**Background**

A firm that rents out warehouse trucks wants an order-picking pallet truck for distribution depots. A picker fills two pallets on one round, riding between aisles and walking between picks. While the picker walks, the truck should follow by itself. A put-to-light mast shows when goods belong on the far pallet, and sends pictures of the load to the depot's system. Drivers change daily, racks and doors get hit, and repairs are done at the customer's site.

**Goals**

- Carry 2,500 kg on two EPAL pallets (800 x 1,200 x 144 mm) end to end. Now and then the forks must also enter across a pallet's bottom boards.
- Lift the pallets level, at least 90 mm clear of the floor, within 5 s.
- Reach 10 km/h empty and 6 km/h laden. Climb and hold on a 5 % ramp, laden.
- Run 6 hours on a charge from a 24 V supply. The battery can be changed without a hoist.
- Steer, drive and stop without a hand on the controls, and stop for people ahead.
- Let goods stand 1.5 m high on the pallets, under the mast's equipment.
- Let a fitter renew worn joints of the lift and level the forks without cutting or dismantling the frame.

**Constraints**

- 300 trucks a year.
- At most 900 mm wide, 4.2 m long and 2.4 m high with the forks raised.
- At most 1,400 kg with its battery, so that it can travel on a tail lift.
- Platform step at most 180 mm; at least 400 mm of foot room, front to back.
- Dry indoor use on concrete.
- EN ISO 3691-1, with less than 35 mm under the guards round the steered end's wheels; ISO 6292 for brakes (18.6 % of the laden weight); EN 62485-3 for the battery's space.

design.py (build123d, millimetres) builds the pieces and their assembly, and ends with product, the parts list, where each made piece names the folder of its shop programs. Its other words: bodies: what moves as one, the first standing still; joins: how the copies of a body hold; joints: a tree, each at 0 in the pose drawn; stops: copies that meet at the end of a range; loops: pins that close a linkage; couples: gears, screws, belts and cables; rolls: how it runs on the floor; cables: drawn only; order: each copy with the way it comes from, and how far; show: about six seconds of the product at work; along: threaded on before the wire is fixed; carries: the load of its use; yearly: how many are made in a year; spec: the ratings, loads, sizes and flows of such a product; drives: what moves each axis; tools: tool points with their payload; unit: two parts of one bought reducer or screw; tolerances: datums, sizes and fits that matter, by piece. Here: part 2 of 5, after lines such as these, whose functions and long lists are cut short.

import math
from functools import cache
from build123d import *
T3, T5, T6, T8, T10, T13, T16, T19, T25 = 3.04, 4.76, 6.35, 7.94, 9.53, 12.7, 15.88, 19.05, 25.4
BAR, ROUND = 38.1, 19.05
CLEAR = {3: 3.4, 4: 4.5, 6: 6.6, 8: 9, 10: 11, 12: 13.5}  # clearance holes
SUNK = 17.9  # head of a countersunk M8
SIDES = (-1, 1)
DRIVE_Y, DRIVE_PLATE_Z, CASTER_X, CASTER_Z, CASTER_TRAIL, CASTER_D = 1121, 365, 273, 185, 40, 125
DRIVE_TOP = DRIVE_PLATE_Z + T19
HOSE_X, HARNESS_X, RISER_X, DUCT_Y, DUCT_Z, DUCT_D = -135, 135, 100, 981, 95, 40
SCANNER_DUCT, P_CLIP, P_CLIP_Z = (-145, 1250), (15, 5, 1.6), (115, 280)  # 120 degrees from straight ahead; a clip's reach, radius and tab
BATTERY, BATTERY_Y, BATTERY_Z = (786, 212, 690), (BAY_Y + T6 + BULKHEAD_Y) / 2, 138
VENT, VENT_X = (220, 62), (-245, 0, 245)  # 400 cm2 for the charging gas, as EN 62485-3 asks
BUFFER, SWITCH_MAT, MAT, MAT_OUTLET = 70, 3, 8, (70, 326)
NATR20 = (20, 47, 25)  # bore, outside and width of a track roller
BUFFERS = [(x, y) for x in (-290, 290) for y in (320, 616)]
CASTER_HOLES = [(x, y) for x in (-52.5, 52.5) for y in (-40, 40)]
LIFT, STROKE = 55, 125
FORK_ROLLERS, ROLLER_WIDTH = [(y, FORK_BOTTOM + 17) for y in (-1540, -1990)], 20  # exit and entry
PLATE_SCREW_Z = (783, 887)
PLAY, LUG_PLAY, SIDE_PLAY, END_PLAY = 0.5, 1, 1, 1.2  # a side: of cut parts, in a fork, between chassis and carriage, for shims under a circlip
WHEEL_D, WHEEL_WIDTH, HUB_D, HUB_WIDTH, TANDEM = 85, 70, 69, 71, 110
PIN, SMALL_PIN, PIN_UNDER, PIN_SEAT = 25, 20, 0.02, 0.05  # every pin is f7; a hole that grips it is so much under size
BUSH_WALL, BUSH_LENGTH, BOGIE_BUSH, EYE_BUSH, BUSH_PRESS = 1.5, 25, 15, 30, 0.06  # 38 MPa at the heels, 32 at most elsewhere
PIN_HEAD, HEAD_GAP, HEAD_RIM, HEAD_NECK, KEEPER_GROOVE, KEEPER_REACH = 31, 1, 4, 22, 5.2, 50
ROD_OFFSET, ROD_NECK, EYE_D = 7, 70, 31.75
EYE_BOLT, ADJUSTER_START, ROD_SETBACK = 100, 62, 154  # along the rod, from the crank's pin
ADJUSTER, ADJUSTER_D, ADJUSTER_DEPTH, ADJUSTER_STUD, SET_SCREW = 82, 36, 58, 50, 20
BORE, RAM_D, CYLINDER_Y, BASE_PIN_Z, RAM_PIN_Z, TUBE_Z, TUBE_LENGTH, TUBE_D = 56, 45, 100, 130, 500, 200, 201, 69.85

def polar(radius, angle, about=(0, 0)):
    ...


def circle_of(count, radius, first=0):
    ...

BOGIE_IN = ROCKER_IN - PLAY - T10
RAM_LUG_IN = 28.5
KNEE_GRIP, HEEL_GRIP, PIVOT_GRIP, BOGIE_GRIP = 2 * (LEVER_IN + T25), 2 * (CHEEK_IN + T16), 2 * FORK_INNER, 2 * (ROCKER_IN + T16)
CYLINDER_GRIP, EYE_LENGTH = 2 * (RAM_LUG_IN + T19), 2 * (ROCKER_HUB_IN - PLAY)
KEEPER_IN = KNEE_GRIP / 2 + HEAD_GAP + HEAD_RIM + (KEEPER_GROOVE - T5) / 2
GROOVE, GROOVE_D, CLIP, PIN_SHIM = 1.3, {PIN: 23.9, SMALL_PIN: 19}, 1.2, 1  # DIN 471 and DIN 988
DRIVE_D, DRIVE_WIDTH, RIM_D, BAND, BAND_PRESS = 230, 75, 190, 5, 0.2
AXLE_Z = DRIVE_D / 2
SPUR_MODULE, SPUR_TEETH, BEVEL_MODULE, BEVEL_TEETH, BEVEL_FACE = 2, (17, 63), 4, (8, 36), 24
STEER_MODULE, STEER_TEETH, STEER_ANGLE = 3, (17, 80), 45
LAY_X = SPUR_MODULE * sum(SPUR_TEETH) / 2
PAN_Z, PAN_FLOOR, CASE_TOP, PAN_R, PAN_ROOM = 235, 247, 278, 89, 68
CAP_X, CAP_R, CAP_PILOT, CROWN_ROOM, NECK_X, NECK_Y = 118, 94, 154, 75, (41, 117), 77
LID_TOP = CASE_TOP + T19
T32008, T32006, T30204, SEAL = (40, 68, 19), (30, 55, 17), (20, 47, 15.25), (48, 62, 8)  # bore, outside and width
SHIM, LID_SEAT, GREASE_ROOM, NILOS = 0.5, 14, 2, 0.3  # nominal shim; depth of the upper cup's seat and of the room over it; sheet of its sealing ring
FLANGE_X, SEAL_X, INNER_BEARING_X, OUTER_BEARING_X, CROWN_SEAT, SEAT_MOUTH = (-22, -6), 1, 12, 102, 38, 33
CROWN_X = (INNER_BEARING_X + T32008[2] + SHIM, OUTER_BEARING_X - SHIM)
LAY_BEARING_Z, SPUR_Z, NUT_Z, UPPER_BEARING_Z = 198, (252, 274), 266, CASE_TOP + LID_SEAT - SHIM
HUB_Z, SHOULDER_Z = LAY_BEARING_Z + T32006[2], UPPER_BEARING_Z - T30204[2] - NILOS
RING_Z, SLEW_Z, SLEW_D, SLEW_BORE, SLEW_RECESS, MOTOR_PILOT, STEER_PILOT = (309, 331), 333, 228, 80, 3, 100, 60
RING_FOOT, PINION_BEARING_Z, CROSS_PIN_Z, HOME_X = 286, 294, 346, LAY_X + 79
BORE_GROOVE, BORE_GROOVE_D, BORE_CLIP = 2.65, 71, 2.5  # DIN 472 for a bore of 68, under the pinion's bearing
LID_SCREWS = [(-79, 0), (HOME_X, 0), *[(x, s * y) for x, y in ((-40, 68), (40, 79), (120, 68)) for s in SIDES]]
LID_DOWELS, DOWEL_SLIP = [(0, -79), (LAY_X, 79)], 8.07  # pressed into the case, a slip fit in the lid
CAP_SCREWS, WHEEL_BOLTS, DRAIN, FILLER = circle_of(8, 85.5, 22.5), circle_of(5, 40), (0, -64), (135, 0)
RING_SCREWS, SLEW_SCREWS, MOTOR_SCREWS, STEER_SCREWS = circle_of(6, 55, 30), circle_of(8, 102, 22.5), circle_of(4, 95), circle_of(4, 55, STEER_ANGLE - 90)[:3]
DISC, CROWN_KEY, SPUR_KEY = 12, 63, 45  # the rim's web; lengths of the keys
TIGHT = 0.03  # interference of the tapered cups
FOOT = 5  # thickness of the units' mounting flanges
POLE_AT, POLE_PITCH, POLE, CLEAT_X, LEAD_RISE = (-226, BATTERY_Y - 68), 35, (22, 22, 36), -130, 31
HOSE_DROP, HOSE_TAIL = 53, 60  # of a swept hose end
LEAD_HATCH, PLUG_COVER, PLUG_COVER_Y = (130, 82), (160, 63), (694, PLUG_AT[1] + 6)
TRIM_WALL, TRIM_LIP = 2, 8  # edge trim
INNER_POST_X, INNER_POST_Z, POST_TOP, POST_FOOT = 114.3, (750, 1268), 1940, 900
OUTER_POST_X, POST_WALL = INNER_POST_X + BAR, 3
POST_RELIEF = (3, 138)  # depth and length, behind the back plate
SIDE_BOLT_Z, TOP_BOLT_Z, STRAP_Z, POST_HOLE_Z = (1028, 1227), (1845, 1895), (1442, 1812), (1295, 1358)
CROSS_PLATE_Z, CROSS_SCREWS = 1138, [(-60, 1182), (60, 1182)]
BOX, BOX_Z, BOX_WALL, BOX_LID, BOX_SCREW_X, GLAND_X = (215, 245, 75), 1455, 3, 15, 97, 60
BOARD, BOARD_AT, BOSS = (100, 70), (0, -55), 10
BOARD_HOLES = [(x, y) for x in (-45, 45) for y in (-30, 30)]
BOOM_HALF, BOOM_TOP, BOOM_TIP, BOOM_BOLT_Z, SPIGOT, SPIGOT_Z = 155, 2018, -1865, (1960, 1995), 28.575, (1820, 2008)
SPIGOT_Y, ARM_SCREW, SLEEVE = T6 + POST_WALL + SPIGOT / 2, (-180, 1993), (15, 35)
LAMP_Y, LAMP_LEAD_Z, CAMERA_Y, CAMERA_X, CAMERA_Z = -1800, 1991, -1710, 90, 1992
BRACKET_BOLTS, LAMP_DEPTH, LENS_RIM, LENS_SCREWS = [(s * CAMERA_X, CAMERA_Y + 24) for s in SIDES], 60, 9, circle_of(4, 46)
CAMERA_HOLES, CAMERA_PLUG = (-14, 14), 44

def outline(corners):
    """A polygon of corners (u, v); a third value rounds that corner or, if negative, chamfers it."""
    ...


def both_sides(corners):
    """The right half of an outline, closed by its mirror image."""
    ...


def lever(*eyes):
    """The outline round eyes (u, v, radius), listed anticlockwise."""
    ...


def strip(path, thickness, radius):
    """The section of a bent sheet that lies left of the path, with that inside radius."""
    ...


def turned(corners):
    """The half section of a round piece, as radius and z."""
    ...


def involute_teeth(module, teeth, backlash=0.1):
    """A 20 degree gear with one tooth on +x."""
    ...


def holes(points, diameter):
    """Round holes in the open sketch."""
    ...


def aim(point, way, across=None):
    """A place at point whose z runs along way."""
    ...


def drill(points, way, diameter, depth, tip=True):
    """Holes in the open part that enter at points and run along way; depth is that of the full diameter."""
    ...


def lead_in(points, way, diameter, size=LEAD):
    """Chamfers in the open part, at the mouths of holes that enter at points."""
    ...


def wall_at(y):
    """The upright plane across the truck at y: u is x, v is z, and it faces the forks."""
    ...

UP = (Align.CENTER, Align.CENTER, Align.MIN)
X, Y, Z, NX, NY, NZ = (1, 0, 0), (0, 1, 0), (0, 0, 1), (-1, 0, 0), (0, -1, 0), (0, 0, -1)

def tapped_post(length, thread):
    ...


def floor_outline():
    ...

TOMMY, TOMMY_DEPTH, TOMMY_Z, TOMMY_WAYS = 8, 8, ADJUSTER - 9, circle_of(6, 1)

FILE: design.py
@cache
def make_rod_adjuster():
    """M24 x 3 on the eye bolt and M24 x 2 in the rod: a turn makes the rod 1 mm longer. A tommy bar turns it from under the raised fork."""
    with BuildPart() as part:
        r, end = ADJUSTER_D / 2, ADJUSTER + ADJUSTER_STUD
        revolve(turned([(0, 0), (r, 0, -1), (r, ADJUSTER, -1), (10.5, ADJUSTER), (10.5, ADJUSTER + 4), (12, ADJUSTER + 4), (12, end, -1.5), (0, end)]), Axis.Z)
        drill([(0, 0, 0)], Z, 24, ADJUSTER_DEPTH)
        for x, y in TOMMY_WAYS:
            drill([(r * x, r * y, TOMMY_Z)], (-x, -y, 0), TOMMY, TOMMY_DEPTH, tip=False)
    return part.part


@cache
def make_rod_neck():
    """About the rocker's pin; a fan that backs the eye from bush to bush, and is slim where it passes over the pivot pin. Both flare grooves at the eye are welded full."""
    with BuildPart() as part:
        with BuildSketch():
            half = EYE_LENGTH / 2 - 1
            add(outline(both_sides([(half, EYE_D / 2), (half, EYE_D / 2 + 8, 10), (BAR / 2, ROD_NECK)])))
        extrude(amount=T19 / 2, both=True)
    return part.part


def sleeve(bore, outside, length, edge=0.5):
    with BuildPart() as part:
        revolve(turned([(bore / 2, 0, -edge), (outside / 2, 0, -edge), (outside / 2, length, -edge), (bore / 2, length, -edge)]), Axis.Z)
    return part.part


@cache
def make_rod_eye():
    return sleeve(SMALL_PIN + 2 * BUSH_WALL, EYE_D, EYE_LENGTH)


def clipped_pin(grip, size=PIN):
    """A pin with a circlip groove beyond each side of the grip."""
    r, root, seat = (size - PIN_UNDER) / 2, GROOVE_D[size] / 2, grip / 2 + END_PLAY
    half = [(r, seat), (root, seat), (root, seat + GROOVE), (r, seat + GROOVE), (r, seat + GROOVE + 3, -1), (0, seat + GROOVE + 3)]
    with BuildPart() as part:
        revolve(turned(half + [(c[0], -c[1], *c[2:]) for c in reversed(half)]), Axis.Z)
    return part.part


def plain_pin(diameter, length, cross=None):
    with BuildPart() as part:
        revolve(turned([(0, -length / 2), (diameter / 2, -length / 2, -1), (diameter / 2, length / 2, -1), (0, length / 2)]), Axis.Z)
        if cross:
            drill([(0, diameter / 2, s * cross) for s in SIDES], NY, 5, diameter, tip=False)
    return part.part


@cache
def make_knee_pin():
    """Fitted from the window alone: a keeper lies in the groove of its head, and the M8 hole takes a handle or a puller."""
    with BuildPart() as part:
        r, head, neck, tip, under = (PIN - PIN_UNDER) / 2, PIN_HEAD / 2, HEAD_NECK / 2, -KNEE_GRIP / 2 - 4, KNEE_GRIP / 2 + HEAD_GAP
        low, high = under + HEAD_RIM, under + HEAD_RIM + KEEPER_GROOVE
        revolve(turned([(0, tip), (r, tip, -2), (r, under - 2), (r - 0.5, under - 2), (r - 0.5, under), (head, under), (head, low), (neck, low), (neck, high), (head, high),
                        (head, high + HEAD_RIM, -1), (0, high + HEAD_RIM)]), Axis.Z)
        drill([(0, 0, high + HEAD_RIM)], NZ, 8, 18)
    return part.part


@cache
def make_pin_keeper():
    """A fork about the pin's axis, with its screw toward +x."""
    with BuildPart() as part:
        with BuildSketch():
            add(outline([(-10, -18, 2), (20, -18, 20), (KEEPER_REACH + 13, -12, 8), (KEEPER_REACH + 13, 12, 8), (20, 18, 20), (-10, 18, 2)]))
            with Locations((-10, 0)):
                SlotCenterToCenter(20, HEAD_NECK + 2, mode=Mode.SUBTRACT)
            holes([(KEEPER_REACH, 0)], CLEAR[8])
        extrude(amount=T5)
    return part.part


@cache
def make_keeper_post():
    return tapped_post(KEEPER_IN - T25 / 2, 8)


@cache
def make_cylinder_pin():
    return clipped_pin(CYLINDER_GRIP)


@cache
def make_heel_pin():
    return clipped_pin(HEEL_GRIP)


@cache
def make_pivot_pin():
    return clipped_pin(PIVOT_GRIP)


@cache
def make_crank_pin():
    return plain_pin(PIN - PIN_UNDER, KNEE_GRIP)  # free in its bushes, tight in the eye bolt, and shut in by the cheeks


@cache
def make_rod_pin():
    return plain_pin(SMALL_PIN - PIN_UNDER, BOGIE_GRIP)  # free in its bushes, tight in the rocker, and shut in by the lugs


@cache
def make_bogie_pin():
    return clipped_pin(BOGIE_GRIP, SMALL_PIN)


@cache
def make_wheel_axle():
    return plain_pin(SMALL_PIN - 0.01, 2 * (BOGIE_IN + T10), BOGIE_IN + T10 / 2)


def tyre(bore, outside, width, edge):
    with BuildPart() as part:
        revolve(turned([(bore / 2, -width / 2), (outside / 2, -width / 2, edge), (outside / 2, width / 2, edge), (bore / 2, width / 2)]), Axis.Z)
    return part.part


@cache
def make_wheel_spacer():
    return sleeve(SMALL_PIN + 0.5, 27, HUB_WIDTH - 2 * 14)


@cache
def make_roller():
    return sleeve(20.2, 50, ROLLER_WIDTH, 1)


def stub(width):
    with BuildPart() as part:
        r, length = (SMALL_PIN - 2 * PIN_UNDER) / 2, width + 2 * PLAY
        revolve(turned([(4, 0), (r, 0, -0.5), (r, length), (14, length), (14, length + 5, -1), (4, length + 5)]), Axis.Z)
    return part.part


@cache
def make_fork_stub():
    return stub(ROLLER_WIDTH)


@cache
def make_roller_stub():
    return stub(NATR20[2])


# ---------------------------------------------------------------- lift cylinder, about its axis
GLAND_Z, GLAND_THREAD, GLAND_DEPTH, GLAND_HEAD, PORT_Y, PORT_Z, SPOT_FACE = TUBE_Z + TUBE_LENGTH, 18, 36, 12, 32.9, 172, 23
BACKING, WELD_ROOT, WELD_MOUTH = 5, TUBE_D / 2 - 5.5, 4  # a 70 degree V through the tube's wall, backed by the base's spigot
PISTON_Z, PISTON_TOP, STUB, RAM_PILOT = TUBE_Z + BACKING + LIFT + PLAY, GLAND_Z - GLAND_DEPTH - STROKE + LIFT - PLAY, 22, (26, 6)
TUBE_THREAD, TUBE_RELIEF = GLAND_THREAD + 2, GLAND_THREAD + 7
CHROME, RAM_UNDER = 0.025, 0.04  # the ram is f7 once it is plated
RAM_GROUND = RAM_D - RAM_UNDER - 2 * CHROME
GUIDE_WALL, GUIDE_PLAY, METAL_GAP, ROD_GUIDE, PISTON_GUIDE, WIPER = 1.5, 0.05, 0.25, 15, 9.7, (55, 7)  # only the guide rings touch; the wiper's seat is ISO 6195 B
PISTON_GUIDE_Z, SEAL_Z, ROD_GUIDE_Z = PISTON_Z + 4, PISTON_Z + 18, GLAND_Z - 14
WIPER_Z, VENT_Z = GLAND_Z + GLAND_HEAD - WIPER[1], GLAND_Z - GLAND_DEPTH - 1.5


@cache
def make_cylinder_base():
    with BuildPart() as part:
        foot, bore = BASE_PIN_Z - 26, BORE / 2 - 0.1
        revolve(turned([(0, foot), (RAM_LUG_IN - PLAY, foot, -2), (RAM_LUG_IN - PLAY, PORT_Z - 12), (TUBE_D / 2, PORT_Z - 12, -1), (TUBE_D / 2, TUBE_Z - WELD_MOUTH),
                        (WELD_ROOT, TUBE_Z), (bore, TUBE_Z), (bore, TUBE_Z + BACKING, -0.5), (0, TUBE_Z + BACKING)]), Axis.Z)
        drill([(-RAM_LUG_IN, 0, BASE_PIN_Z)], X, PIN, 2 * RAM_LUG_IN, tip=False)
        drill([(0, 0, TUBE_Z + BACKING)], NZ, 8, TUBE_Z + BACKING + 5 - PORT_Z)
        drill([(0, PORT_Y, PORT_Z)], Y, SPOT_FACE, 3, tip=False)  # G1/4 port, with a flat for the elbow's seal
        drill([(0, PORT_Y, PORT_Z)], NY, 13.157, 17)
        drill([(0, PORT_Y, PORT_Z)], NY, 6, PORT_Y, tip=False)
    return part.part


@cache
def make_cylinder_tube():
    """Honed, with M60 x 2 for the gland and a vent under it."""
    with BuildPart() as part:
        bore = BORE / 2
        revolve(turned([(bore, TUBE_Z), (WELD_ROOT, TUBE_Z), (TUBE_D / 2, TUBE_Z + WELD_MOUTH), (TUBE_D / 2, GLAND_Z, -0.5), (30, GLAND_Z), (30, GLAND_Z - TUBE_RELIEF),
                        (bore + 0.9, GLAND_Z - TUBE_RELIEF), (bore, GLAND_Z - TUBE_RELIEF - 3)]), Axis.Z)
        drill([(0, TUBE_D / 2, VENT_Z)], NY, 3, T8, tip=False)
    return part.part


@cache
def make_gland():
    """Its nose is a pilot in the honed bore. The ram runs in a guide ring, and the wiper stands in an open seat on top."""
    with BuildPart() as part:
        bore, groove, pilot = RAM_D / 2 + METAL_GAP, (RAM_D + GUIDE_PLAY) / 2 + GUIDE_WALL, BORE / 2 - 0.02
        foot, step, top = GLAND_Z - GLAND_DEPTH, GLAND_Z - GLAND_THREAD, GLAND_Z + GLAND_HEAD
        revolve(turned([(bore, foot, -0.5), (pilot, foot, -1), (pilot, step), (30, step, -1.5), (30, GLAND_Z - 4), (28.6, GLAND_Z - 4), (28.6, GLAND_Z), (38, GLAND_Z), (38, top, -1),
                        (WIPER[0] / 2, top, -0.5), (WIPER[0] / 2, WIPER_Z), (bore, WIPER_Z), (bore, ROD_GUIDE_Z + ROD_GUIDE), (groove, ROD_GUIDE_Z + ROD_GUIDE),
                        (groove, ROD_GUIDE_Z), (bore, ROD_GUIDE_Z)]), Axis.Z)
        drill([(0, s * 33, top) for s in SIDES], NZ, 5, 6)  # for a pin spanner
    return part.part


@cache
def make_piston():
    """Its guide ring runs in the oil, under the seal. It meets the base and the gland at the ends of the stroke."""
    with BuildPart() as part:
        r, groove, guide_top = BORE / 2 - METAL_GAP, (BORE - GUIDE_PLAY) / 2 - GUIDE_WALL, PISTON_GUIDE_Z + PISTON_GUIDE
        revolve(turned([(0, PISTON_Z), (r, PISTON_Z, -1), (r, PISTON_GUIDE_Z), (groove, PISTON_GUIDE_Z), (groove, guide_top), (r, guide_top),
                        (r, SEAL_Z), (23, SEAL_Z), (23, SEAL_Z + 8), (r, SEAL_Z + 8), (r, PISTON_TOP, -1), (0, PISTON_TOP)]), Axis.Z)
        drill([(0, 0, PISTON_TOP)], NZ, 24, STUB + 6, tip=False)
        drill([(0, 0, PISTON_TOP)], NZ, RAM_PILOT[0], RAM_PILOT[1] + 1, tip=False)
        lead_in([(0, 0, PISTON_TOP)], NZ, RAM_PILOT[0])
    return part.part


@cache
def make_ram():
    """As ground, before the chrome. A pilot centres it in the piston, M24 x 1.5 with thread lock holds it, and the shoulder takes the thrust."""
    with BuildPart() as part:
        r, pilot, foot, step, top = RAM_GROUND / 2, RAM_PILOT[0] / 2 - 0.02, PISTON_TOP - STUB, PISTON_TOP - RAM_PILOT[1], RAM_PIN_Z + 25
        revolve(turned([(0, foot), (12, foot, -1.2), (12, step - 3), (10.9, step - 3), (10.9, step), (pilot, step, -0.5), (pilot, PISTON_TOP), (r, PISTON_TOP, -1),
                        (r, top - 5), (r - 2, top), (0, top)]), Axis.Z)
        drill([(-RAM_D / 2, 0, RAM_PIN_Z)], X, PIN, RAM_D, tip=False)
    return part.part


# ---------------------------------------------------------------- drive unit, about the steering axis
ON_AXLE = Plane((0, 0, AXLE_Z), x_dir=Y, z_dir=X).location
SEAL_LIP, PINION_HOLE = 54, 48  # what the seal and the lower cup stop on
CASE_LEADS = [(CAP_PILOT, CAP_X, 1.5), (T32008[1] - TIGHT, SEAT_MOUTH, 1), (SEAL[1], INNER_BEARING_X, 0.8)]  # bore, x of its mouth, chamfer


@cache
def gear_case_body(stock=0):
    """The casting's outside; stock lies on the cap's and the lid's faces. The neck is nearly as broad as the pan, so that the wheel's load goes up its walls."""
    with BuildPart() as part:
        with BuildSketch(Plane.XY.offset(PAN_Z)):
            with Locations((LAY_X / 2, 0)):
                SlotCenterToCenter(LAY_X, 2 * PAN_R)
        pan = extrude(amount=CASE_TOP + stock - PAN_Z, mode=Mode.PRIVATE)
        drafted = outline([(0, PAN_Z), *both_sides([(PAN_R, PAN_Z + 2), (PAN_R, CASE_TOP + stock)])])  # parted at y = 0
        add(pan & extrude(Plane.YZ * drafted, 200, both=True, mode=Mode.PRIVATE))
        with BuildSketch(Plane.XY.offset(AXLE_Z)):
            near, far = NECK_X
            add(outline([(near, 0, 200), (near + 1.5, -NECK_Y, 20), (far - 1.5, -NECK_Y, 25), (far, 0, 200), (far - 1.5, NECK_Y, 25), (near + 1.5, NECK_Y, 20)]))
        extrude(amount=PAN_FLOOR - AXLE_Z)
        fillet(part.edges(Select.NEW).filter_by(lambda edge: PAN_Z - 1 < edge.center().Z < PAN_Z + 3), 6)
        with BuildSketch(Plane.XY.offset(AXLE_Z)):
            face, barrel = CAP_X + stock, CROWN_ROOM + 9
            add(outline([(-3, 0), (-2, 44, 3), (16, 46, 15), (near + 2, barrel, 10), (84, barrel + 1, 10), (94, CAP_R, 5), (face, CAP_R), (face, 0)]))
        revolve(axis=Axis((0, 0, AXLE_Z), X))
    return part.part


@cache
def gear_case_room(prints=0):
    """What the core leaves hollow; with prints, the core itself. The oil passes on both sides of the bridge that holds the layshaft's lower bearing."""
    with BuildPart() as part:
        with BuildSketch(Plane.XY.offset(AXLE_Z)):
            add(outline([(-4 - prints, 0), (-4 - prints, 24), (5, 24), (16, 31), (SEAT_MOUTH, 31), (SEAT_MOUTH, 42, 8), (47, 68, 8), (47, CROWN_ROOM, 4),
                         (CAP_X + prints, CROWN_ROOM), (CAP_X + prints, 0)]))
        revolve(axis=Axis((0, 0, AXLE_Z), X))
        with BuildSketch(Plane.XY.offset(AXLE_Z)):
            with Locations((LAY_X, 0)):
                Circle(21)
            with Locations(*[(LAY_X - 4, s * 54) for s in SIDES]):
                RectangleRounded(44, 22, 10)
        extrude(amount=PAN_FLOOR - AXLE_Z)
        with BuildSketch(Plane.XY.offset(HUB_Z)):
            with Locations((LAY_X, 0)):
                RectangleRounded(59, 132, 18)
        extrude(amount=CASE_TOP - HUB_Z)
        with BuildSketch(Plane.XY.offset(PAN_FLOOR)):
            with Locations((LAY_X / 2, 0)):
                SlotCenterToCenter(LAY_X, 2 * PAN_ROOM)
        pan = extrude(amount=CASE_TOP + prints - PAN_FLOOR, mode=Mode.PRIVATE)
        add(pan.fillet(3, pan.edges().group_by(Axis.Z)[0]))
    return part.part


@cache
def make_gear_case():
    """Holds 1.2 l of oil, up to the spur gear. Lid, ring gear and ring screws are bedded in liquid sealant."""
    with BuildPart() as part:
        add(gear_case_body())
        add(gear_case_room(), mode=Mode.SUBTRACT)
        for d, x in ((CAP_PILOT, CAP_X - 12), (T32008[1] - TIGHT, INNER_BEARING_X), (SEAL[1], SEAL_X), (SEAL_LIP, -4)):
            drill([(CAP_X, 0, AXLE_Z)], NX, d, CAP_X - x, tip=False)
        for d, x, size in CASE_LEADS:
            lead_in([(x, 0, AXLE_Z)], NX, d, size)
        for d, z in ((T32006[1] - TIGHT, LAY_BEARING_Z - SHIM), (PINION_HOLE, AXLE_Z + 68)):
            drill([(LAY_X, 0, CASE_TOP)], NZ, d, CASE_TOP - z, tip=False)
        lead_in([(LAY_X, 0, HUB_Z)], NZ, T32006[1] - TIGHT, 1)
        drill([(CAP_X, y, AXLE_Z + z) for y, z in CAP_SCREWS], NX, 8, 18)
        drill([(x, y, CASE_TOP) for x, y in LID_SCREWS], NZ, 8, 22)
        drill([(x, y, CASE_TOP) for x, y in LID_DOWELS], NZ, 8, 14)
    return part.part


@cache
def make_gear_lid():
    with BuildPart() as part:
        with BuildSketch():
            with Locations((LAY_X / 2, 0)):
                SlotCenterToCenter(LAY_X, 2 * PAN_R + 2)
            holes([(0, 0)], SLEW_BORE)
            holes(LID_SCREWS, CLEAR[8])
            holes(LID_DOWELS, DOWEL_SLIP)
            holes(RING_SCREWS, 10)
            holes([FILLER], 12)
        extrude(amount=T19)
        drill([(LAY_X, 0, 0)], Z, T30204[1] - TIGHT, LID_SEAT, tip=False)
        drill([(LAY_X, 0, 0)], Z, 36, LID_SEAT + GREASE_ROOM, tip=False)
        lead_in([(LAY_X, 0, 0)], Z, T30204[1] - TIGHT)
        lead_in([(0, 0, T19)], NZ, SLEW_BORE)
    return part.part


@cache
def make_bearing_cap():
    """z runs along the wheel shaft. Seat for a 32006."""
    with BuildPart() as part:
        pilot, cup, seat, out = CAP_PILOT / 2 - 0.05, (T32006[1] - TIGHT) / 2, OUTER_BEARING_X + T32006[2], CAP_X + 12
        revolve(turned([(0, seat + 18), (23, seat + 18), (23, seat), (cup, seat), (cup, OUTER_BEARING_X, -0.5), (35, OUTER_BEARING_X, -1), (35, CAP_X - 11), (pilot, CAP_X - 11, -1),
                        (pilot, CAP_X - 7), (pilot - 2.3, CAP_X - 7), (pilot - 2.3, CAP_X - 3), (pilot, CAP_X - 3), (pilot, CAP_X), (CAP_R, CAP_X), (CAP_R, out, -1),
                        (34, out), (34, seat + 25, -2), (0, seat + 25)]), Axis.Z)
        drill([(x, y, out) for x, y in CAP_SCREWS], NZ, CLEAR[8], 12, tip=False)
        drill([(*DRAIN, out)], NZ, 12, 23, tip=False)
    return part.part


KEY_X, SPUR_KEY_Z, SHAFT_END = sum(CROWN_X) / 2, (HUB_Z + NUT_Z) / 2, OUTER_BEARING_X + T32006[2] - PLAY
LAND, INNER_SEAT, OUTER_SEAT = (SEAL[0], FLANGE_X[1], SEAL_X + SEAL[2]), (T32008[0] + 0.01, INNER_BEARING_X, CROWN_X[0] - 1), (T32006[0] + 0.01, CROWN_X[1] - PLAY, SHAFT_END)


@cache
def make_wheel_shaft():
    """The seal's land has a 30 degree lead-in, as DIN 3760 asks."""
    with BuildPart() as part:
        a, b = FLANGE_X
        land, inner, outer = LAND[0] / 2, INNER_SEAT[0] / 2, OUTER_SEAT[0] / 2
        shoulder = land - (INNER_BEARING_X - LAND[2]) * math.tan(math.radians(30))
        revolve(turned([(0, a - 10), (24.9, a - 10, -1), (24.9, a), (52, a, -1), (52, b, -1), (land, b), (land, LAND[2]), (shoulder, INNER_BEARING_X), (inner, INNER_BEARING_X),
                        (inner, INNER_SEAT[2], -0.5), (CROWN_SEAT / 2, INNER_SEAT[2]), (CROWN_SEAT / 2, OUTER_SEAT[1], -0.5), (outer, OUTER_SEAT[1]),
                        (outer, SHAFT_END, -1), (0, SHAFT_END)]), Axis.Z)
        drill([(x, y, a) for x, y in WHEEL_BOLTS], Z, 12, b - a, tip=False)
        drill([(0, 0, SHAFT_END)], NZ, 10, 28)
        for s in SIDES:  # DIN 6885 keyways, 10 x 5
            with BuildSketch(Plane.YZ.offset(s * (CROWN_SEAT / 2 - 5))):
                with Locations((0, KEY_X)):
                    SlotOverall(CROWN_KEY, 10, rotation=90)
            extrude(amount=s * 6, mode=Mode.SUBTRACT)
    return part.part


@cache
def make_end_washer():
    return sleeve(CLEAR[10], 37, 5)


@cache
def make_spur_gear():
    """The lock nut lies in its top, and clamps its hub on the lower bearing's cone."""
    with BuildPart() as part:
        extrude(Plane.XY.offset(SPUR_Z[0]) * involute_teeth(SPUR_MODULE, SPUR_TEETH[1]), SPUR_Z[1] - SPUR_Z[0])
        revolve(turned([(0, HUB_Z), (21, HUB_Z, -1), (21, SPUR_Z[0]), (0, SPUR_Z[0])]), Axis.Z)
        drill([(0, 0, SPUR_Z[1])], NZ, 62, SPUR_Z[1] - NUT_Z, tip=False)
        drill([(0, 0, HUB_Z)], Z, T32006[0], NUT_Z - HUB_Z, tip=False)
        lead_in([(0, 0, HUB_Z)], Z, T32006[0])
        with Locations((0, 0, HUB_Z)):  # DIN 6885 keyway
            Box(T32006[0] / 2 + 3.3, 8, NUT_Z - HUB_Z, align=(Align.MIN, Align.CENTER, Align.MIN), mode=Mode.SUBTRACT)
    return part.part


@cache
def make_motor_pinion():
    """Pinned on the motor's shaft; its sleeve runs in a sealed 6008."""
    with BuildPart() as part:
        foot, top = SPUR_Z[0] - 2, CROSS_PIN_Z + 22
        extrude(Plane.XY.offset(foot) * involute_teeth(SPUR_MODULE, SPUR_TEETH[0]), SPUR_Z[1] + 1 - foot)
        revolve(turned([(0, foot), (14, foot), (14, PINION_BEARING_Z - 2), (19.99, PINION_BEARING_Z - 2, -1), (19.99, top, -1), (12, top, -0.5), (12, top - 48), (0, top - 48)]), Axis.Z)
        drill([(-20, 0, CROSS_PIN_Z)], X, 8, 40, tip=False)
    return part.part


RING_SEAT, RING_PILOT, RING_TOP = (67.98, RING_FOOT, PINION_BEARING_Z + 15), SLEW_BORE - 0.04, SLEW_Z + 6  # seat and pilots are ground after hardening


@cache
def make_ring_gear():
    """Its teeth are induction hardened. The pinion's 6008 lies between a shoulder and a circlip."""
    with BuildPart() as part:
        extrude(Plane.XY.offset(RING_Z[0]) * involute_teeth(STEER_MODULE, STEER_TEETH[1], 0.15), RING_Z[1] - RING_Z[0])
        pilot, seat, shoulder = RING_PILOT / 2, RING_SEAT[0] / 2, RING_SEAT[2]
        revolve(turned([(0, RING_FOOT), (pilot, RING_FOOT, -1), (pilot, LID_TOP), (68, LID_TOP, -0.5), (68, SLEW_Z, -0.5), (pilot, SLEW_Z), (pilot, RING_TOP, -1), (0, RING_TOP)]), Axis.Z)
        revolve(turned([(0, RING_FOOT), (seat + 0.5, RING_FOOT), (seat, RING_FOOT + 0.5), (seat, shoulder), (30, shoulder), (30, RING_TOP), (0, RING_TOP)]), Axis.Z, mode=Mode.SUBTRACT)
        drill([(0, 0, PINION_BEARING_Z)], NZ, BORE_GROOVE_D, BORE_GROOVE, tip=False)
        drill([(x, y, SLEW_Z) for x, y in RING_SCREWS], NZ, CLEAR[10], SLEW_Z - LID_TOP, tip=False)
    return part.part


@cache
def make_steering_pinion():
    with BuildPart() as part:
        foot, top = RING_Z[0] - 1, CROSS_PIN_Z + 14
        extrude(Plane.XY.offset(foot) * involute_teeth(STEER_MODULE, STEER_TEETH[0], 0.15), RING_Z[1] + 1 - foot)
        revolve(turned([(0, foot), (20, foot), (20, top, -1), (0, top)]), Axis.Z)
        drill([(0, 0, foot)], Z, 22, top - foot, tip=False)
        drill([(-20, 0, CROSS_PIN_Z)], X, 8, 40, tip=False)
    return part.part


@cache
def make_drive_rim():
    with BuildPart() as part:
        end, face = DRIVE_WIDTH / 2 + 1, FLANGE_X[0]
        revolve(turned([(25, face - DISC, -0.5), (62, face - DISC), (66, -end), (RIM_D / 2, -end, -1), (RIM_D / 2, end, -1), (85, end, -1), (85, face, -4), (25, face, -1)]), Axis.Z)
        drill([(x, y, face) for x, y in WHEEL_BOLTS], NZ, CLEAR[12], DISC, tip=False)
    return part.part


# ---------------------------------------------------------------- mast and boom
@cache
def make_inner_post():
    """The outside is toward +x, where its foot is relieved for the mast rib; each hole goes through, so that the post serves both sides."""
    with BuildPart() as part:
        with Locations((0, 0, INNER_POST_Z[0])):
            Box(BAR, BAR, INNER_POST_Z[1] - INNER_POST_Z[0], align=UP)
        with Locations(((BAR - POST_RELIEF[0]) / 2, 0, INNER_POST_Z[0])):
            Box(POST_RELIEF[0], BAR, POST_RELIEF[1], align=UP, mode=Mode.SUBTRACT)
        drill([(0, -BAR / 2, z) for z in PLATE_SCREW_Z], Y, 10, BAR, tip=False)
        drill([(BAR / 2, 0, z) for z in SIDE_BOLT_Z], NX, 8, BAR, tip=False)
    return part.part


@cache
def make_cross_plate():
    with BuildPart() as part:
        with BuildSketch(wall_at(T6 + BAR - 6)):
            add(outline(both_sides([(INNER_POST_X - BAR / 2, CROSS_PLATE_Z), (INNER_POST_X - BAR / 2, INNER_POST_Z[1])])))
            holes(CROSS_SCREWS, CLEAR[6])
        extrude(amount=T6)
    return part.part


@cache
def make_outer_post():
    """The cable holes face -x; both walls are drilled for the straps' rivet nuts, so that the post serves both sides."""
    with BuildPart() as part:
        with BuildSketch(Plane.XY.offset(POST_FOOT)):
            RectangleRounded(BAR, BAR, 4.5)
            RectangleRounded(BAR - 2 * POST_WALL, BAR - 2 * POST_WALL, 4.5 - POST_WALL, mode=Mode.SUBTRACT)
        extrude(amount=POST_TOP - POST_FOOT)
        drill([(BAR / 2, 0, z) for z in SIDE_BOLT_Z], NX, CLEAR[8], BAR, tip=False)
        drill([(BAR / 2, 0, z) for z in SIDE_BOLT_Z], NX, SLEEVE[0] + 0.5, POST_WALL, tip=False)
        drill([(0, -BAR / 2, z) for z in TOP_BOLT_Z], Y, CLEAR[10], BAR, tip=False)
        drill([(0, -BAR / 2, z) for z in STRAP_Z], Y, 9, BAR, tip=False)
        drill([(-BAR / 2, 0, z) for z in POST_HOLE_Z], X, 12, POST_WALL, tip=False)
    return part.part


@cache
def make_strap():
    with BuildPart() as part:
        with BuildSketch(wall_at(T6)):
            RectangleRounded(2 * OUTER_POST_X + 20, 26, 3)
            holes([(s * OUTER_POST_X, 0) for s in SIDES], CLEAR[6])
            with GridLocations(BOX_SCREW_X / 4, 0, 9, 1):
                SlotOverall(15, CLEAR[6], mode=Mode.SUBTRACT)
        extrude(amount=T3)
    return part.part


SPIGOT_FACE, SPIGOT_STEP = BOOM_HALF - T3 - OUTER_POST_X, POST_TOP + 3
BOOM_SCREWS = [*[(SPIGOT_Y, z) for z in BOOM_BOLT_Z], ARM_SCREW]


@cache
def make_boom_spigot():
    """Slides into a post; its top is halved to take the boom's flange."""
    with BuildPart() as part:
        with BuildSketch(Plane.XY.offset(SPIGOT_Z[0])):
            RectangleRounded(SPIGOT, SPIGOT, 2)
        extrude(amount=SPIGOT_Z[1] - SPIGOT_Z[0])
        with Locations((SPIGOT_FACE, 0, SPIGOT_STEP)):
            Box(SPIGOT, SPIGOT, 100, align=(Align.MIN, Align.CENTER, Align.MIN), mode=Mode.SUBTRACT)
        drill([(0, -SPIGOT / 2, z) for z in TOP_BOLT_Z], Y, 10, SPIGOT, tip=False)
        drill([(SPIGOT_FACE, 0, z) for z in BOOM_BOLT_Z], NX, 8, SPIGOT, tip=False)
    return part.part


@cache
def make_boom_arm():
    """Welded to a spigot; it spreads the boom's moment over 200 mm of the flange."""
    with BuildPart() as part:
        with BuildSketch(Plane.YZ):
            root, tip, top = SPIGOT_Y - SPIGOT / 2, ARM_SCREW[0] - 15, SPIGOT_Z[1]
            add(outline([(root, top), (tip, top, 8), (tip, top - 30, 8), (root, top - 58)]))
            holes([ARM_SCREW], 8)
        extrude(amount=T13)
    return part.part


@cache
def make_boom():
    """An inverted channel that holds the lamp over the middle of the far pallet."""
    with BuildPart() as part:
        root, low = T6 + BAR, POST_TOP + 6
        extrude(wall_at(root) * strip([(BOOM_HALF, low), (BOOM_HALF, BOOM_TOP), (-BOOM_HALF, BOOM_TOP), (-BOOM_HALF, low)], T3, 4), root - BOOM_TIP)
        with BuildSketch(Plane.YZ):
            add(outline([(BOOM_TIP, low), (-150, low), (BOOM_TIP, BOOM_TOP - 20)]))
            with Locations(*BOOM_SCREWS):
                Circle(CLEAR[8] / 2)
        extrude(amount=BOOM_HALF, both=True, mode=Mode.SUBTRACT)
        drill([(0, LAMP_Y, BOOM_TOP)], NZ, CLEAR[10], T3, tip=False)
        drill([(x, y, BOOM_TOP) for x, y in BRACKET_BOLTS], NZ, CLEAR[6], T3, tip=False)
    return part.part


@cache
def make_camera_bracket():
    with BuildPart() as part:
        under = BOOM_TOP - T3
        extrude(Plane.YZ * strip([(CAMERA_Y + 36, under), (CAMERA_Y, under), (CAMERA_Y, under - 38)], T3, 4), 126, both=True)
        drill([(x, y, under) for x, y in BRACKET_BOLTS], NZ, CLEAR[6], T3, tip=False)
        drill([(s * CAMERA_X + x, CAMERA_Y, CAMERA_Z) for s in SIDES for x in CAMERA_HOLES], Y, CLEAR[4], T3, tip=False)
        drill([(s * CAMERA_X, CAMERA_Y, CAMERA_Z) for s in SIDES], Y, 16, T3, tip=False)  # for the cameras' M12 plugs
        drill([(0, CAMERA_Y, LAMP_LEAD_Z)], Y, 12, T3, tip=False)
    return part.part


@cache
def make_lamp_driver_board():
    with BuildPart() as part:
        with BuildSketch():
            RectangleRounded(*BOARD, 3)
            holes(BOARD_HOLES, 3.2)
        extrude(amount=1.6)
    return part.part


# ---------------------------------------------------------------- standard parts
HEADS = {"ISO4762": {4: (7, 4), 6: (10, 6), 8: (13, 8), 10: (16, 10), 12: (18, 12)}, "ISO7380": {3: (5.7, 1.65), 4: (7.6, 2.2), 6: (10.5, 3.3), 8: (14, 4.4), 10: (17.5, 5.5)},
         "ISO4017": {6: (10, 4), 8: (13, 5.3), 10: (16, 6.4), 12: (18, 7.5)}, "ISO10642": {8: (SUNK, 0)}}


def hexagon(across_flats, z=0):
    return Plane.XY.offset(z) * outline(circle_of(6, across_flats / math.sqrt(3)))

@cache
def screw(standard, d, length):
    head, high = HEADS[standard][d]
    shank = [(0, -length), (d / 2, -length, -0.5)]
    with BuildPart() as part:
        if standard == "ISO4017":
            revolve(turned([*shank, (d / 2, 0), (0, 0)]), Axis.Z)
            extrude(hexagon(head), high)
        else:
            crown = {"ISO4762": [(d / 2, 0), (head / 2, 0), (head / 2, high, -0.1 * d)], "ISO10642": [(d / 2, (d - head) / 2), (head / 2, 0)],
                     "ISO7380": [(d / 2, 0), (head / 2, 0), (head / 2, 0.2 * high), (0.36 * head, high, 0.8 * high)]}[standard]
            revolve(turned([*shank, *crown, (0, high)]), Axis.Z)
            extrude(hexagon(0.62 * d, high), -0.33 * d, mode=Mode.SUBTRACT)
    return part.part


@cache
def nut(d, across_flats, high, collar=0):
    with BuildPart() as part:
        extrude(hexagon(across_flats), high)
        if collar:
            Cylinder(0.46 * across_flats, high + collar, align=UP)
        Hole(d / 2)
    return part.part


@cache
def ring(bore, outside, width):
    """Washers, bushes, seals, spring pins and bearing rings, standing on z = 0."""
    with BuildPart() as part:
        with BuildSketch():
            Circle(outside / 2)
            if bore:
                Circle(bore / 2, mode=Mode.SUBTRACT)
        extrude(amount=width)
    return part.part


@cache
def bush(pin, length=BUSH_LENGTH):
    """A wrapped bush, drawn free: its H7 seat closes it to 0.03 over the pin."""
    return sleeve(pin + 0.01 + BUSH_PRESS, pin + 2 * BUSH_WALL + BUSH_PRESS, length, 0.3)


def inner_ring(bore, outside, width):
    return ring(bore, round(bore + 0.32 * (outside - bore), 1), width)


def outer_ring(bore, outside, width):
    return ring(round(bore + 0.32 * (outside - bore), 1) + 0.6, outside, width)


@cache
def track_roller(bore, outside, width):
    """A sealed needle roller with its side washers, drawn as one."""
    with BuildPart() as part:
        r, washer = outside / 2, outside / 2 - 5
        revolve(turned([(bore / 2, 0), (washer, 0), (washer, 0.5), (r, 0.5, -1), (r, width - 0.5, -1), (washer, width - 0.5), (washer, width), (bore / 2, width)]), Axis.Z)
    return part.part


@cache
def taper_rings(bore, outside, width):
    """The cup, with its back on z = 0, and the cone with its rollers."""
    track, slope, cup_width = round(outside / 2 - 0.21 * (outside - bore), 1), 0.25, round(0.77 * width)
    with BuildPart() as cup:
        revolve(turned([(track, 0), (outside / 2, 0, 0.6), (outside / 2, cup_width), (track + slope * cup_width, cup_width)]), Axis.Z)
    with BuildPart() as cone:
        revolve(turned([(bore / 2, 0), (track - 0.05, 0), (track - 0.05 + slope * width, width), (bore / 2, width)]), Axis.Z)
    return cup.part, cone.part


@cache
def raced_rings(bore, outside, width):
    """The outer ring with its groove, and the inner ring with the balls as one bead."""
    race = round(bore + 0.32 * (outside - bore), 1) / 2
    with BuildPart() as outer:
        add(outer_ring(bore, outside, width))
        with Locations((0, 0, width / 2)):
            Torus(race + 0.5, 4.05, mode=Mode.SUBTRACT)
    with BuildPart() as inner:
        add(inner_ring(bore, outside, width))
        with Locations((0, 0, width / 2)):
            Torus(race + 0.5, 4)
    return outer.part, inner.part


@cache
def o_ring(bore, cord):
    with BuildPart() as part:
        Torus((bore + cord) / 2, cord / 2)
    return part.part


@cache
def nilos_ring():
    """Clamped under the upper cone; its rim runs on the cup's face and keeps the grease in the bearing, which stands above the oil."""
    with BuildPart() as part:
        bore, rim, high = T30204[0] / 2 + 0.05, 22.5, NILOS + T30204[2] - taper_rings(*T30204)[0].bounding_box().size.Z
        revolve(turned([(bore, 0), (rim, 0), (rim, high), (rim - NILOS, high), (rim - NILOS, NILOS), (bore, NILOS)]), Axis.Z)
    return part.part


@cache
def guide_ring(bore, groove):
    """A strip with a gap, sprung into a groove of that width."""
    with BuildPart() as part:
        add(ring(bore, bore + 2 * GUIDE_WALL, groove - 0.2))
        Box(bore, 2, groove, align=(Align.MIN, Align.CENTER, Align.MIN), mode=Mode.SUBTRACT)
    return part.part


@cache
def wiper():
    with BuildPart() as part:
        r, seat, high = RAM_D / 2, WIPER[0] / 2 + 0.04, WIPER[1]
        revolve(turned([(r + 1.5, 0), (seat, 0, -0.5), (seat, high), (r + 2.5, high), (r + 0.7, high + 3), (r - 0.3, high + 3)]), Axis.Z)
    return part.part


@cache
def p_clip():
    """About its screw, on z = 0; the cable runs along y."""
    reach, r, tab = P_CLIP
    with BuildPart() as part:
        with BuildSketch(Plane.XZ):
            add(outline([(-7, 0), (reach, 0), (reach, tab), (-7, tab)]))
            with Locations((reach, r)):
                Circle(r)
            holes([(reach, r)], 6)
        extrude(amount=6, both=True)
        drill([(0, 0, 0)], Z, CLEAR[6], tab, tip=False)
    return part.part


def trim_section():
    """Of the edge trim on a 6.35 plate whose edge is u = 0, with the plate toward -u."""
    half = T6 / 2 - 0.1
    return outline([(-TRIM_LIP, -half), (-TRIM_LIP, -half - TRIM_WALL), (TRIM_WALL, -half - TRIM_WALL, 2), (TRIM_WALL, half + TRIM_WALL, 2), (-TRIM_LIP, half + TRIM_WALL),
                    (-TRIM_LIP, half), (0, half), (0, -half)])


@cache
def hatch_trim():
    with BuildPart() as part:
        half, deep = LEAD_HATCH[0] / 2, LEAD_HATCH[1]
        with BuildLine() as edge:
            FilletPolyline((-half, 0), (-half, deep), (half, deep), (half, 0), radius=15)
        sweep(Pos(-half, 0, 0) * (Plane.XZ * trim_section()), edge.line)
    return part.part


@cache
def vent_trim():
    with BuildPart() as part:
        extrude(trim_section(), VENT[0] / 2 - 12, both=True)
    return part.part


@cache
def circlip(size=PIN):
    with BuildPart() as part:
        with BuildSketch():
            root = GROOVE_D[size] / 2
            with Locations((-0.6, 0)):
                Circle(root + 2.45)
            with Locations((root + 2, 3.6), (root + 2, -3.6)):
                Circle(2.6)
            Circle(root, mode=Mode.SUBTRACT)
            Rectangle(20, 1.6, align=(Align.MIN, Align.CENTER), mode=Mode.SUBTRACT)
        extrude(amount=CLIP)
    return part.part


@cache
def bore_circlip():
    with BuildPart() as part:
        with BuildSketch():
            root = BORE_GROOVE_D / 2
            Circle(root)
            with Locations((1.5, 0)):
                Circle(root - 4.6, mode=Mode.SUBTRACT)
            with Locations(*[polar(root - 4.6, 15 * s) for s in SIDES]):
                Circle(3.8)
                Circle(1.5, mode=Mode.SUBTRACT)
            Rectangle(BORE_GROOVE_D, 8, align=(Align.MIN, Align.CENTER), mode=Mode.SUBTRACT)
        extrude(amount=BORE_CLIP)
    return part.part


@cache
def shaft_nut():
    with BuildPart() as part:
        with BuildSketch():
            Circle(22.5)
            Circle(15, mode=Mode.SUBTRACT)
            with PolarLocations(22.5, 4):
                Rectangle(4, 5, mode=Mode.SUBTRACT)
        extrude(amount=9)
    return part.part


@cache
def set_screw(d, length):
    with BuildPart() as part:
        revolve(turned([(0, -length), (d / 2, -length, -0.15 * d), (d / 2, 0, -0.5), (0, 0)]), Axis.Z)
        extrude(hexagon(d / 2), -3, mode=Mode.SUBTRACT)
    return part.part


@cache
def parallel_key(length, width, high):
    """Along z, standing on x = 0."""
    with BuildPart() as part:
        with BuildSketch(Plane.YZ):
            SlotOverall(length, width, rotation=90)
        extrude(amount=high)
    return part.part


@cache
def eye_bolt():
    with BuildPart() as part:
        with BuildSketch(Plane.YZ):
            Circle(22.5)
        extrude(amount=12.5, both=True)
        Cylinder(12, EYE_BOLT, rotation=(90, 0, 0), align=UP)
        drill([(-13, 0, 0)], X, PIN - PIN_SEAT, 26, tip=False)
        for s in SIDES:
            lead_in([(s * 12.5, 0, 0)], (-s, 0, 0), PIN - PIN_SEAT)
    return part.part


@cache
def plug(thread, length, across_flats, high, bore=0, dome=0):
    """Screw plugs and cable glands: the thread points to -z."""
    with BuildPart() as part:
        extrude(hexagon(across_flats), high)
        revolve(turned([(0, -length), (thread / 2, -length), (thread / 2, 0), (0, 0)]), Axis.Z)
        if dome:
            revolve(turned([(0, high), (across_flats / 2, high), (across_flats / 2, dome, 3), (0, dome)]), Axis.Z)
        if bore:
            Hole(bore / 2)
    return part.part


@cache
def elbow():
    with BuildPart() as part:
        add(plug(13.157, 11, 19, 6))
        with Locations((0, 0, 6)):
            Box(17, 17, 19, align=UP)
        with Locations(aim((0, 0, 16), Y)):
            Cylinder(7, 24, align=UP)
        drill([(0, 0, -11)], Z, 7, 32, tip=False)
        drill([(0, 24, 16)], NY, 6, 24, tip=False)
    return part.part


@cache
def hose_end():
    """Its swivel nut seats on z = 0; the ferrule points along y."""
    with BuildPart() as part:
        with BuildLine(Plane.YZ) as way:
            FilletPolyline((0, 0), (0, HOSE_DROP), (HOSE_TAIL, HOSE_DROP), radius=18)
        with BuildSketch():
            Circle(5)
        sweep(path=way.line)
        extrude(hexagon(19, -10), 16)
        with Locations(aim((0, HOSE_TAIL, HOSE_DROP), NY)):
            Cylinder(8.5, 36, align=UP)
        drill([(0, 0, -10)], Z, 14, 10, tip=False)
        with BuildSketch():
            Circle(3)
        sweep(path=way.line, mode=Mode.SUBTRACT)
    return part.part


@cache
def grommet():
    with BuildPart() as part:
        revolve(turned([(3.3, -POST_WALL - 1), (7, -POST_WALL - 1), (7, -POST_WALL), (6, -POST_WALL), (6, 0), (8, 0), (8, 1.5, 1), (3.3, 1.5)]), Axis.Z)
    return part.part


@cache
def cable_bush():
    """Its ribs are drawn as a plain round, 0.06 over the hole"""
    with BuildPart() as part:
        r = DUCT_D / 2
        revolve(turned([(r - 3, -20), (r + 0.03, -20, -1), (r + 0.03, 0), (r + 2, 0), (r + 2, 2), (r - 3, 2, 1.5)]), Axis.Z)
    return part.part


@cache
def buffer():
    with BuildPart() as part:
        revolve(turned([(0, 0), (35, 0), (35, 4), (31, BUFFER / 2, 100), (35, BUFFER - 4), (35, BUFFER), (0, BUFFER)]), Axis.Z)
        drill([(0, 0, 0)], Z, 8, 14)
        drill([(0, 0, BUFFER)], NZ, 8, 14)
    return part.part


# ---------------------------------------------------------------- bought units of the drive
MOTOR_TOP, BRAKE_TOP, STEER_TOP, TERMINAL_Z = 612, 685, 650, 585
PHASES = [polar(98, angle) for angle in (-59, -45, -31)]


@cache
def motor_stator():
    with BuildPart() as part:
        revolve(turned([(12.1, DRIVE_TOP - 5), (MOTOR_PILOT / 2 - 0.02, DRIVE_TOP - 5, -1), (MOTOR_PILOT / 2 - 0.02, DRIVE_TOP), (83, DRIVE_TOP), (83, 425, -3), (78, 425),
                        (78, 580), (83, 580, -3), (83, MOTOR_TOP, 10), (12.1, MOTOR_TOP), (12.1, 592), (48.5, 592), (48.5, 408), (12.1, 408)]), Axis.Z)
        with BuildSketch(Plane.XY.offset(DRIVE_TOP)):
            with PolarLocations(88, 4):
                SlotOverall(40, 26)
            holes(MOTOR_SCREWS, CLEAR[10])
        extrude(amount=15)
        with Locations(Rot(0, 0, -45)):
            with Locations((88, 0, TERMINAL_Z - 30)):
                Box(36, 72, 40)
        with Locations(*[(x, y, TERMINAL_Z - 10) for x, y in PHASES]):
            Cylinder(7, 10, align=UP)
    return part.part


@cache
def motor_rotor():
    with BuildPart() as part:
        revolve(turned([(0, CROSS_PIN_Z - 22), (11.99, CROSS_PIN_Z - 22, -1), (11.99, 420), (48, 420), (48, 580), (12, 580), (12, BRAKE_TOP + 15), (0, BRAKE_TOP + 15)]), Axis.Z)
        drill([(-12, 0, CROSS_PIN_Z)], X, 8, 24, tip=False)
    return part.part


@cache
def brake():
    """50 N m gives 7.2 kN at the tyre: a fifth of the laden truck's weight, where ISO 6292 asks 18.6 %."""
    with BuildPart() as part:
        r, room = 82.5, 66
        revolve(turned([(room, MOTOR_TOP), (r, MOTOR_TOP), (r, MOTOR_TOP + 24), (r - 3, MOTOR_TOP + 24), (r - 3, MOTOR_TOP + 27), (r, MOTOR_TOP + 27), (r, BRAKE_TOP, -3),
                        (13, BRAKE_TOP), (13, MOTOR_TOP + 11), (room, MOTOR_TOP + 11)]), Axis.Z)
    return part.part


@cache
def encoder():
    with BuildPart() as part:
        revolve(turned([(12.5, 0), (28, 0), (28, 30, 4), (0, 30), (0, 17), (12.5, 17)]), Axis.Z)
        with Locations(aim((26, 0, 15), X)):
            Cylinder(7, 14, align=UP)
    return part.part


@cache
def steering_motor():
    with BuildPart() as part:
        pilot = STEER_PILOT / 2 - 0.02
        revolve(turned([(11.1, DRIVE_TOP - 5), (pilot, DRIVE_TOP - 5, -1), (pilot, DRIVE_TOP), (42, DRIVE_TOP), (42, 480), (36, 480), (36, 492), (45, 492, -2), (45, 620, -3),
                        (32, 620), (32, STEER_TOP, 5), (0, STEER_TOP), (0, 441), (11.1, 441)]), Axis.Z)
        with BuildSketch(Plane.XY.offset(DRIVE_TOP)):
            with PolarLocations(46, 3, STEER_ANGLE - 90, 270):
                SlotOverall(40, 22)
            holes(STEER_SCREWS, CLEAR[8])
        extrude(amount=10)
        with Locations((0, 0, STEER_TOP)):
            Cylinder(10, 12, align=UP)
    return part.part


@cache
def steering_shaft():
    with BuildPart() as part:
        revolve(turned([(0, RING_Z[0] + 1), (10.99, RING_Z[0] + 1, -1), (10.99, 440), (0, 440)]), Axis.Z)
        drill([(-11, 0, CROSS_PIN_Z)], X, 8, 22, tip=False)
    return part.part


@cache
def slewing_inner_ring():
    with BuildPart() as part:
        add(ring(SLEW_BORE, 150, 30))
        drill([(x, y, 30) for x, y in RING_SCREWS], NZ, CLEAR[10], 30, tip=False)
        drill([(x, y, 30) for x, y in RING_SCREWS], NZ, 18, 11, tip=False)
    return part.part


@cache
def slewing_outer_ring():
    with BuildPart() as part:
        add(ring(150.4, SLEW_D - 0.04, 32))
        drill([(x, y, 32) for x, y in SLEW_SCREWS], NZ, 10, 32, tip=False)
    return part.part


BEVEL_SLOPE, CROWN_R = BEVEL_TEETH[0] / BEVEL_TEETH[1], BEVEL_MODULE * BEVEL_TEETH[1] / 2


@cache
def crown_wheel():
    """Its hub reaches from bearing to bearing. Drawn to its pitch cone"""
    with BuildPart() as part:
        face = lambda r: (r, LAY_X - BEVEL_SLOPE * r - 0.4)
        bore, hub, toe = CROWN_SEAT / 2, 27, CROWN_R - BEVEL_FACE
        revolve(turned([(bore, CROWN_X[0], -0.5), (hub, CROWN_X[0], -2), (hub, 50, 3), (CROWN_R, 50, -2), face(CROWN_R), face(toe), (toe - 4, 62), (hub, 62, 3),
                        (hub, CROWN_X[1], -5), (bore, CROWN_X[1])]), Axis.Z)
        Box(CROWN_SEAT + 6.6, 10, CROWN_X[1], align=UP, mode=Mode.SUBTRACT)
    return part.part


@cache
def bevel_pinion():
    """The layshaft, with k5 bearing seats and M30 x 1.5 for its lock nut; its head is drawn to the pitch cone"""
    with BuildPart() as part:
        face = lambda h: (BEVEL_SLOPE * h - 0.4, AXLE_Z + h)
        toe, heel, lower, upper = CROWN_R - BEVEL_FACE, CROWN_R + 2, T32006[0] / 2, T30204[0] / 2
        revolve(turned([(0, AXLE_Z + toe), face(toe), face(heel), (18, AXLE_Z + heel + 2), (18, LAY_BEARING_Z), (lower + 0.005, LAY_BEARING_Z), (lower + 0.005, NUT_Z - 2),
                        (lower, NUT_Z - 2), (lower, SHOULDER_Z, -1), (upper + 0.005, SHOULDER_Z), (upper + 0.005, UPPER_BEARING_Z - PLAY, -1), (0, UPPER_BEARING_Z - PLAY)]), Axis.Z)
        with Locations((lower - 4, 0, SPUR_KEY_Z)):
            add(parallel_key(SPUR_KEY, 8, 7), mode=Mode.SUBTRACT)
    return part.part


@cache
def drive_tyre():
    return tyre(RIM_D + 2 * BAND, DRIVE_D, DRIVE_WIDTH, 6)


@cache
def tyre_band():
    """As sold its bore is 0.2 under the rim, which grips with 50 kN; drawn so, not stretched to size."""
    return tyre(RIM_D - BAND_PRESS, RIM_D + 2 * BAND, DRIVE_WIDTH, 0)


@cache
def load_wheel_hub():
    """The steel core of a stock pallet roller, with seats for two 6204 bearings, 0.02 tight."""
    end, seat = HUB_WIDTH / 2, 47 / 2 - 0.01
    half = [(20, end - 14), (seat, end - 14), (seat, end, -0.5), (HUB_D / 2, end, -0.5)]
    with BuildPart() as part:
        revolve(turned(half + [(c[0], -c[1], *c[2:]) for c in reversed(half)]), Axis.Z)
    return part.part


@cache
def load_tyre():
    return tyre(HUB_D, WHEEL_D, WHEEL_WIDTH, 3)


@cache
def caster_base():
    with BuildPart() as part:
        with BuildSketch(Plane.XY.offset(CASTER_Z)):
            RectangleRounded(135, 110, 12)
            holes(CASTER_HOLES, CLEAR[10])
        extrude(amount=-6)
        revolve(turned([(0, CASTER_Z), (42, CASTER_Z), (42, 168), (12, 168), (12, 152), (0, 152)]), Axis.Z)
    return part.part


@cache
def caster_fork():
    """The drum under its race holds the spring."""
    with BuildPart() as part:
        with BuildSketch(Plane.YZ):
            add(lever((-CASTER_TRAIL, CASTER_D / 2, 20), (30, 136, 6), (-34, 136, 6)))
        extrude(amount=35, both=True)
        Box(56, 300, 133, align=UP, mode=Mode.SUBTRACT)
        revolve(turned([(0, 140), (41, 140), (41, 167.8), (12.1, 167.8), (12.1, 151.8), (0, 151.8)]), Axis.Z)
        with Locations(aim((0, -CASTER_TRAIL, CASTER_D / 2), X)):
            Cylinder(10, 78)
    return part.part


@cache
def caster_wheel():
    with BuildPart() as part:
        half = [(10.05, 27.8), (22, 27.8), (26, 16), (44, 16), (48, 25), (CASTER_D / 2, 25, 5)]
        revolve(turned(half + [(c[0], -c[1], *c[2:]) for c in reversed(half)]), Axis.Z)
    return part.part


# ---------------------------------------------------------------- bought units of supply and control
@cache
def battery():
    with BuildPart() as part:
        Box(*BATTERY, align=UP)
        with Locations((0, 0, BATTERY[2])):
            Box(BATTERY[0] - 10, BATTERY[1] - 10, 6, mode=Mode.SUBTRACT)
            with GridLocations(64.5, 0, 12, 1):
                Box(62, 196, 12)
                Cylinder(15, 20, align=UP)
            for k, y in enumerate((-60, 60)):
                with Locations((0, y, 6)), GridLocations(129, 0, 6 - k, 1):
                    Box(90, 20, 10, align=UP)
            leads = [POLE_AT[1] + s * POLE_PITCH / 2 - BATTERY_Y for s in SIDES]
            with Locations(*[(POLE_AT[0], y, 6) for y in leads]):
                Box(*POLE, align=UP)
            with Locations((CLEAT_X, POLE_AT[1] - BATTERY_Y, 6)):  # the cleat takes a pull on the leads off the poles
                Box(20, 2 * POLE_PITCH, POLE[2], align=UP)
            with Locations(*[aim((CLEAT_X, y, LEAD_RISE), X) for y in leads]):
                Cylinder(6.5, 20, mode=Mode.SUBTRACT)
            with Locations(aim((0, 0, 14), X)):  # watering hose from cap to cap, and its coupling
                Cylinder(4, 11 * 64.5)
            with Locations(aim((64.5, 0, 18), NY)):
                Cylinder(6, 100, align=UP)
    return part.part


@cache
def switching_mat():
    """It feels a foot anywhere on the floor; its lead leaves below."""
    with BuildPart() as part:
        with BuildSketch():
            add(floor_outline())
            holes(BUFFERS, 22)
        extrude(amount=SWITCH_MAT)
        with Locations((*MAT_OUTLET, -12)):
            Cylinder(5, 12, align=UP)
    return part.part


def flanged_unit(flange, case, feet, studs=(), round_case=False):
    """A case on a mounting flange, with terminals or sockets (x, y, diameter) on its face."""
    with BuildPart() as part:
        with BuildSketch():
            RectangleRounded(*flange, 6)
            holes(feet, CLEAR[6])
        extrude(amount=FOOT)
        with BuildSketch(Plane.XY.offset(FOOT)):
            Circle(case[0] / 2) if round_case else RectangleRounded(*case[:2], 8)
        extrude(amount=case[2])
        fillet(part.faces().sort_by(Axis.Z)[-1].edges(), 4)
        for x, y, d in studs:
            with Locations((x, y, FOOT + case[2])):
                Cylinder(d / 2, 10, align=UP)
    return part.part


def row(names, pitch, y, d):
    """Terminals side by side about x = 0."""
    return {name: (pitch * (k - (len(names) - 1) / 2), y, d) for k, name in enumerate(names)}
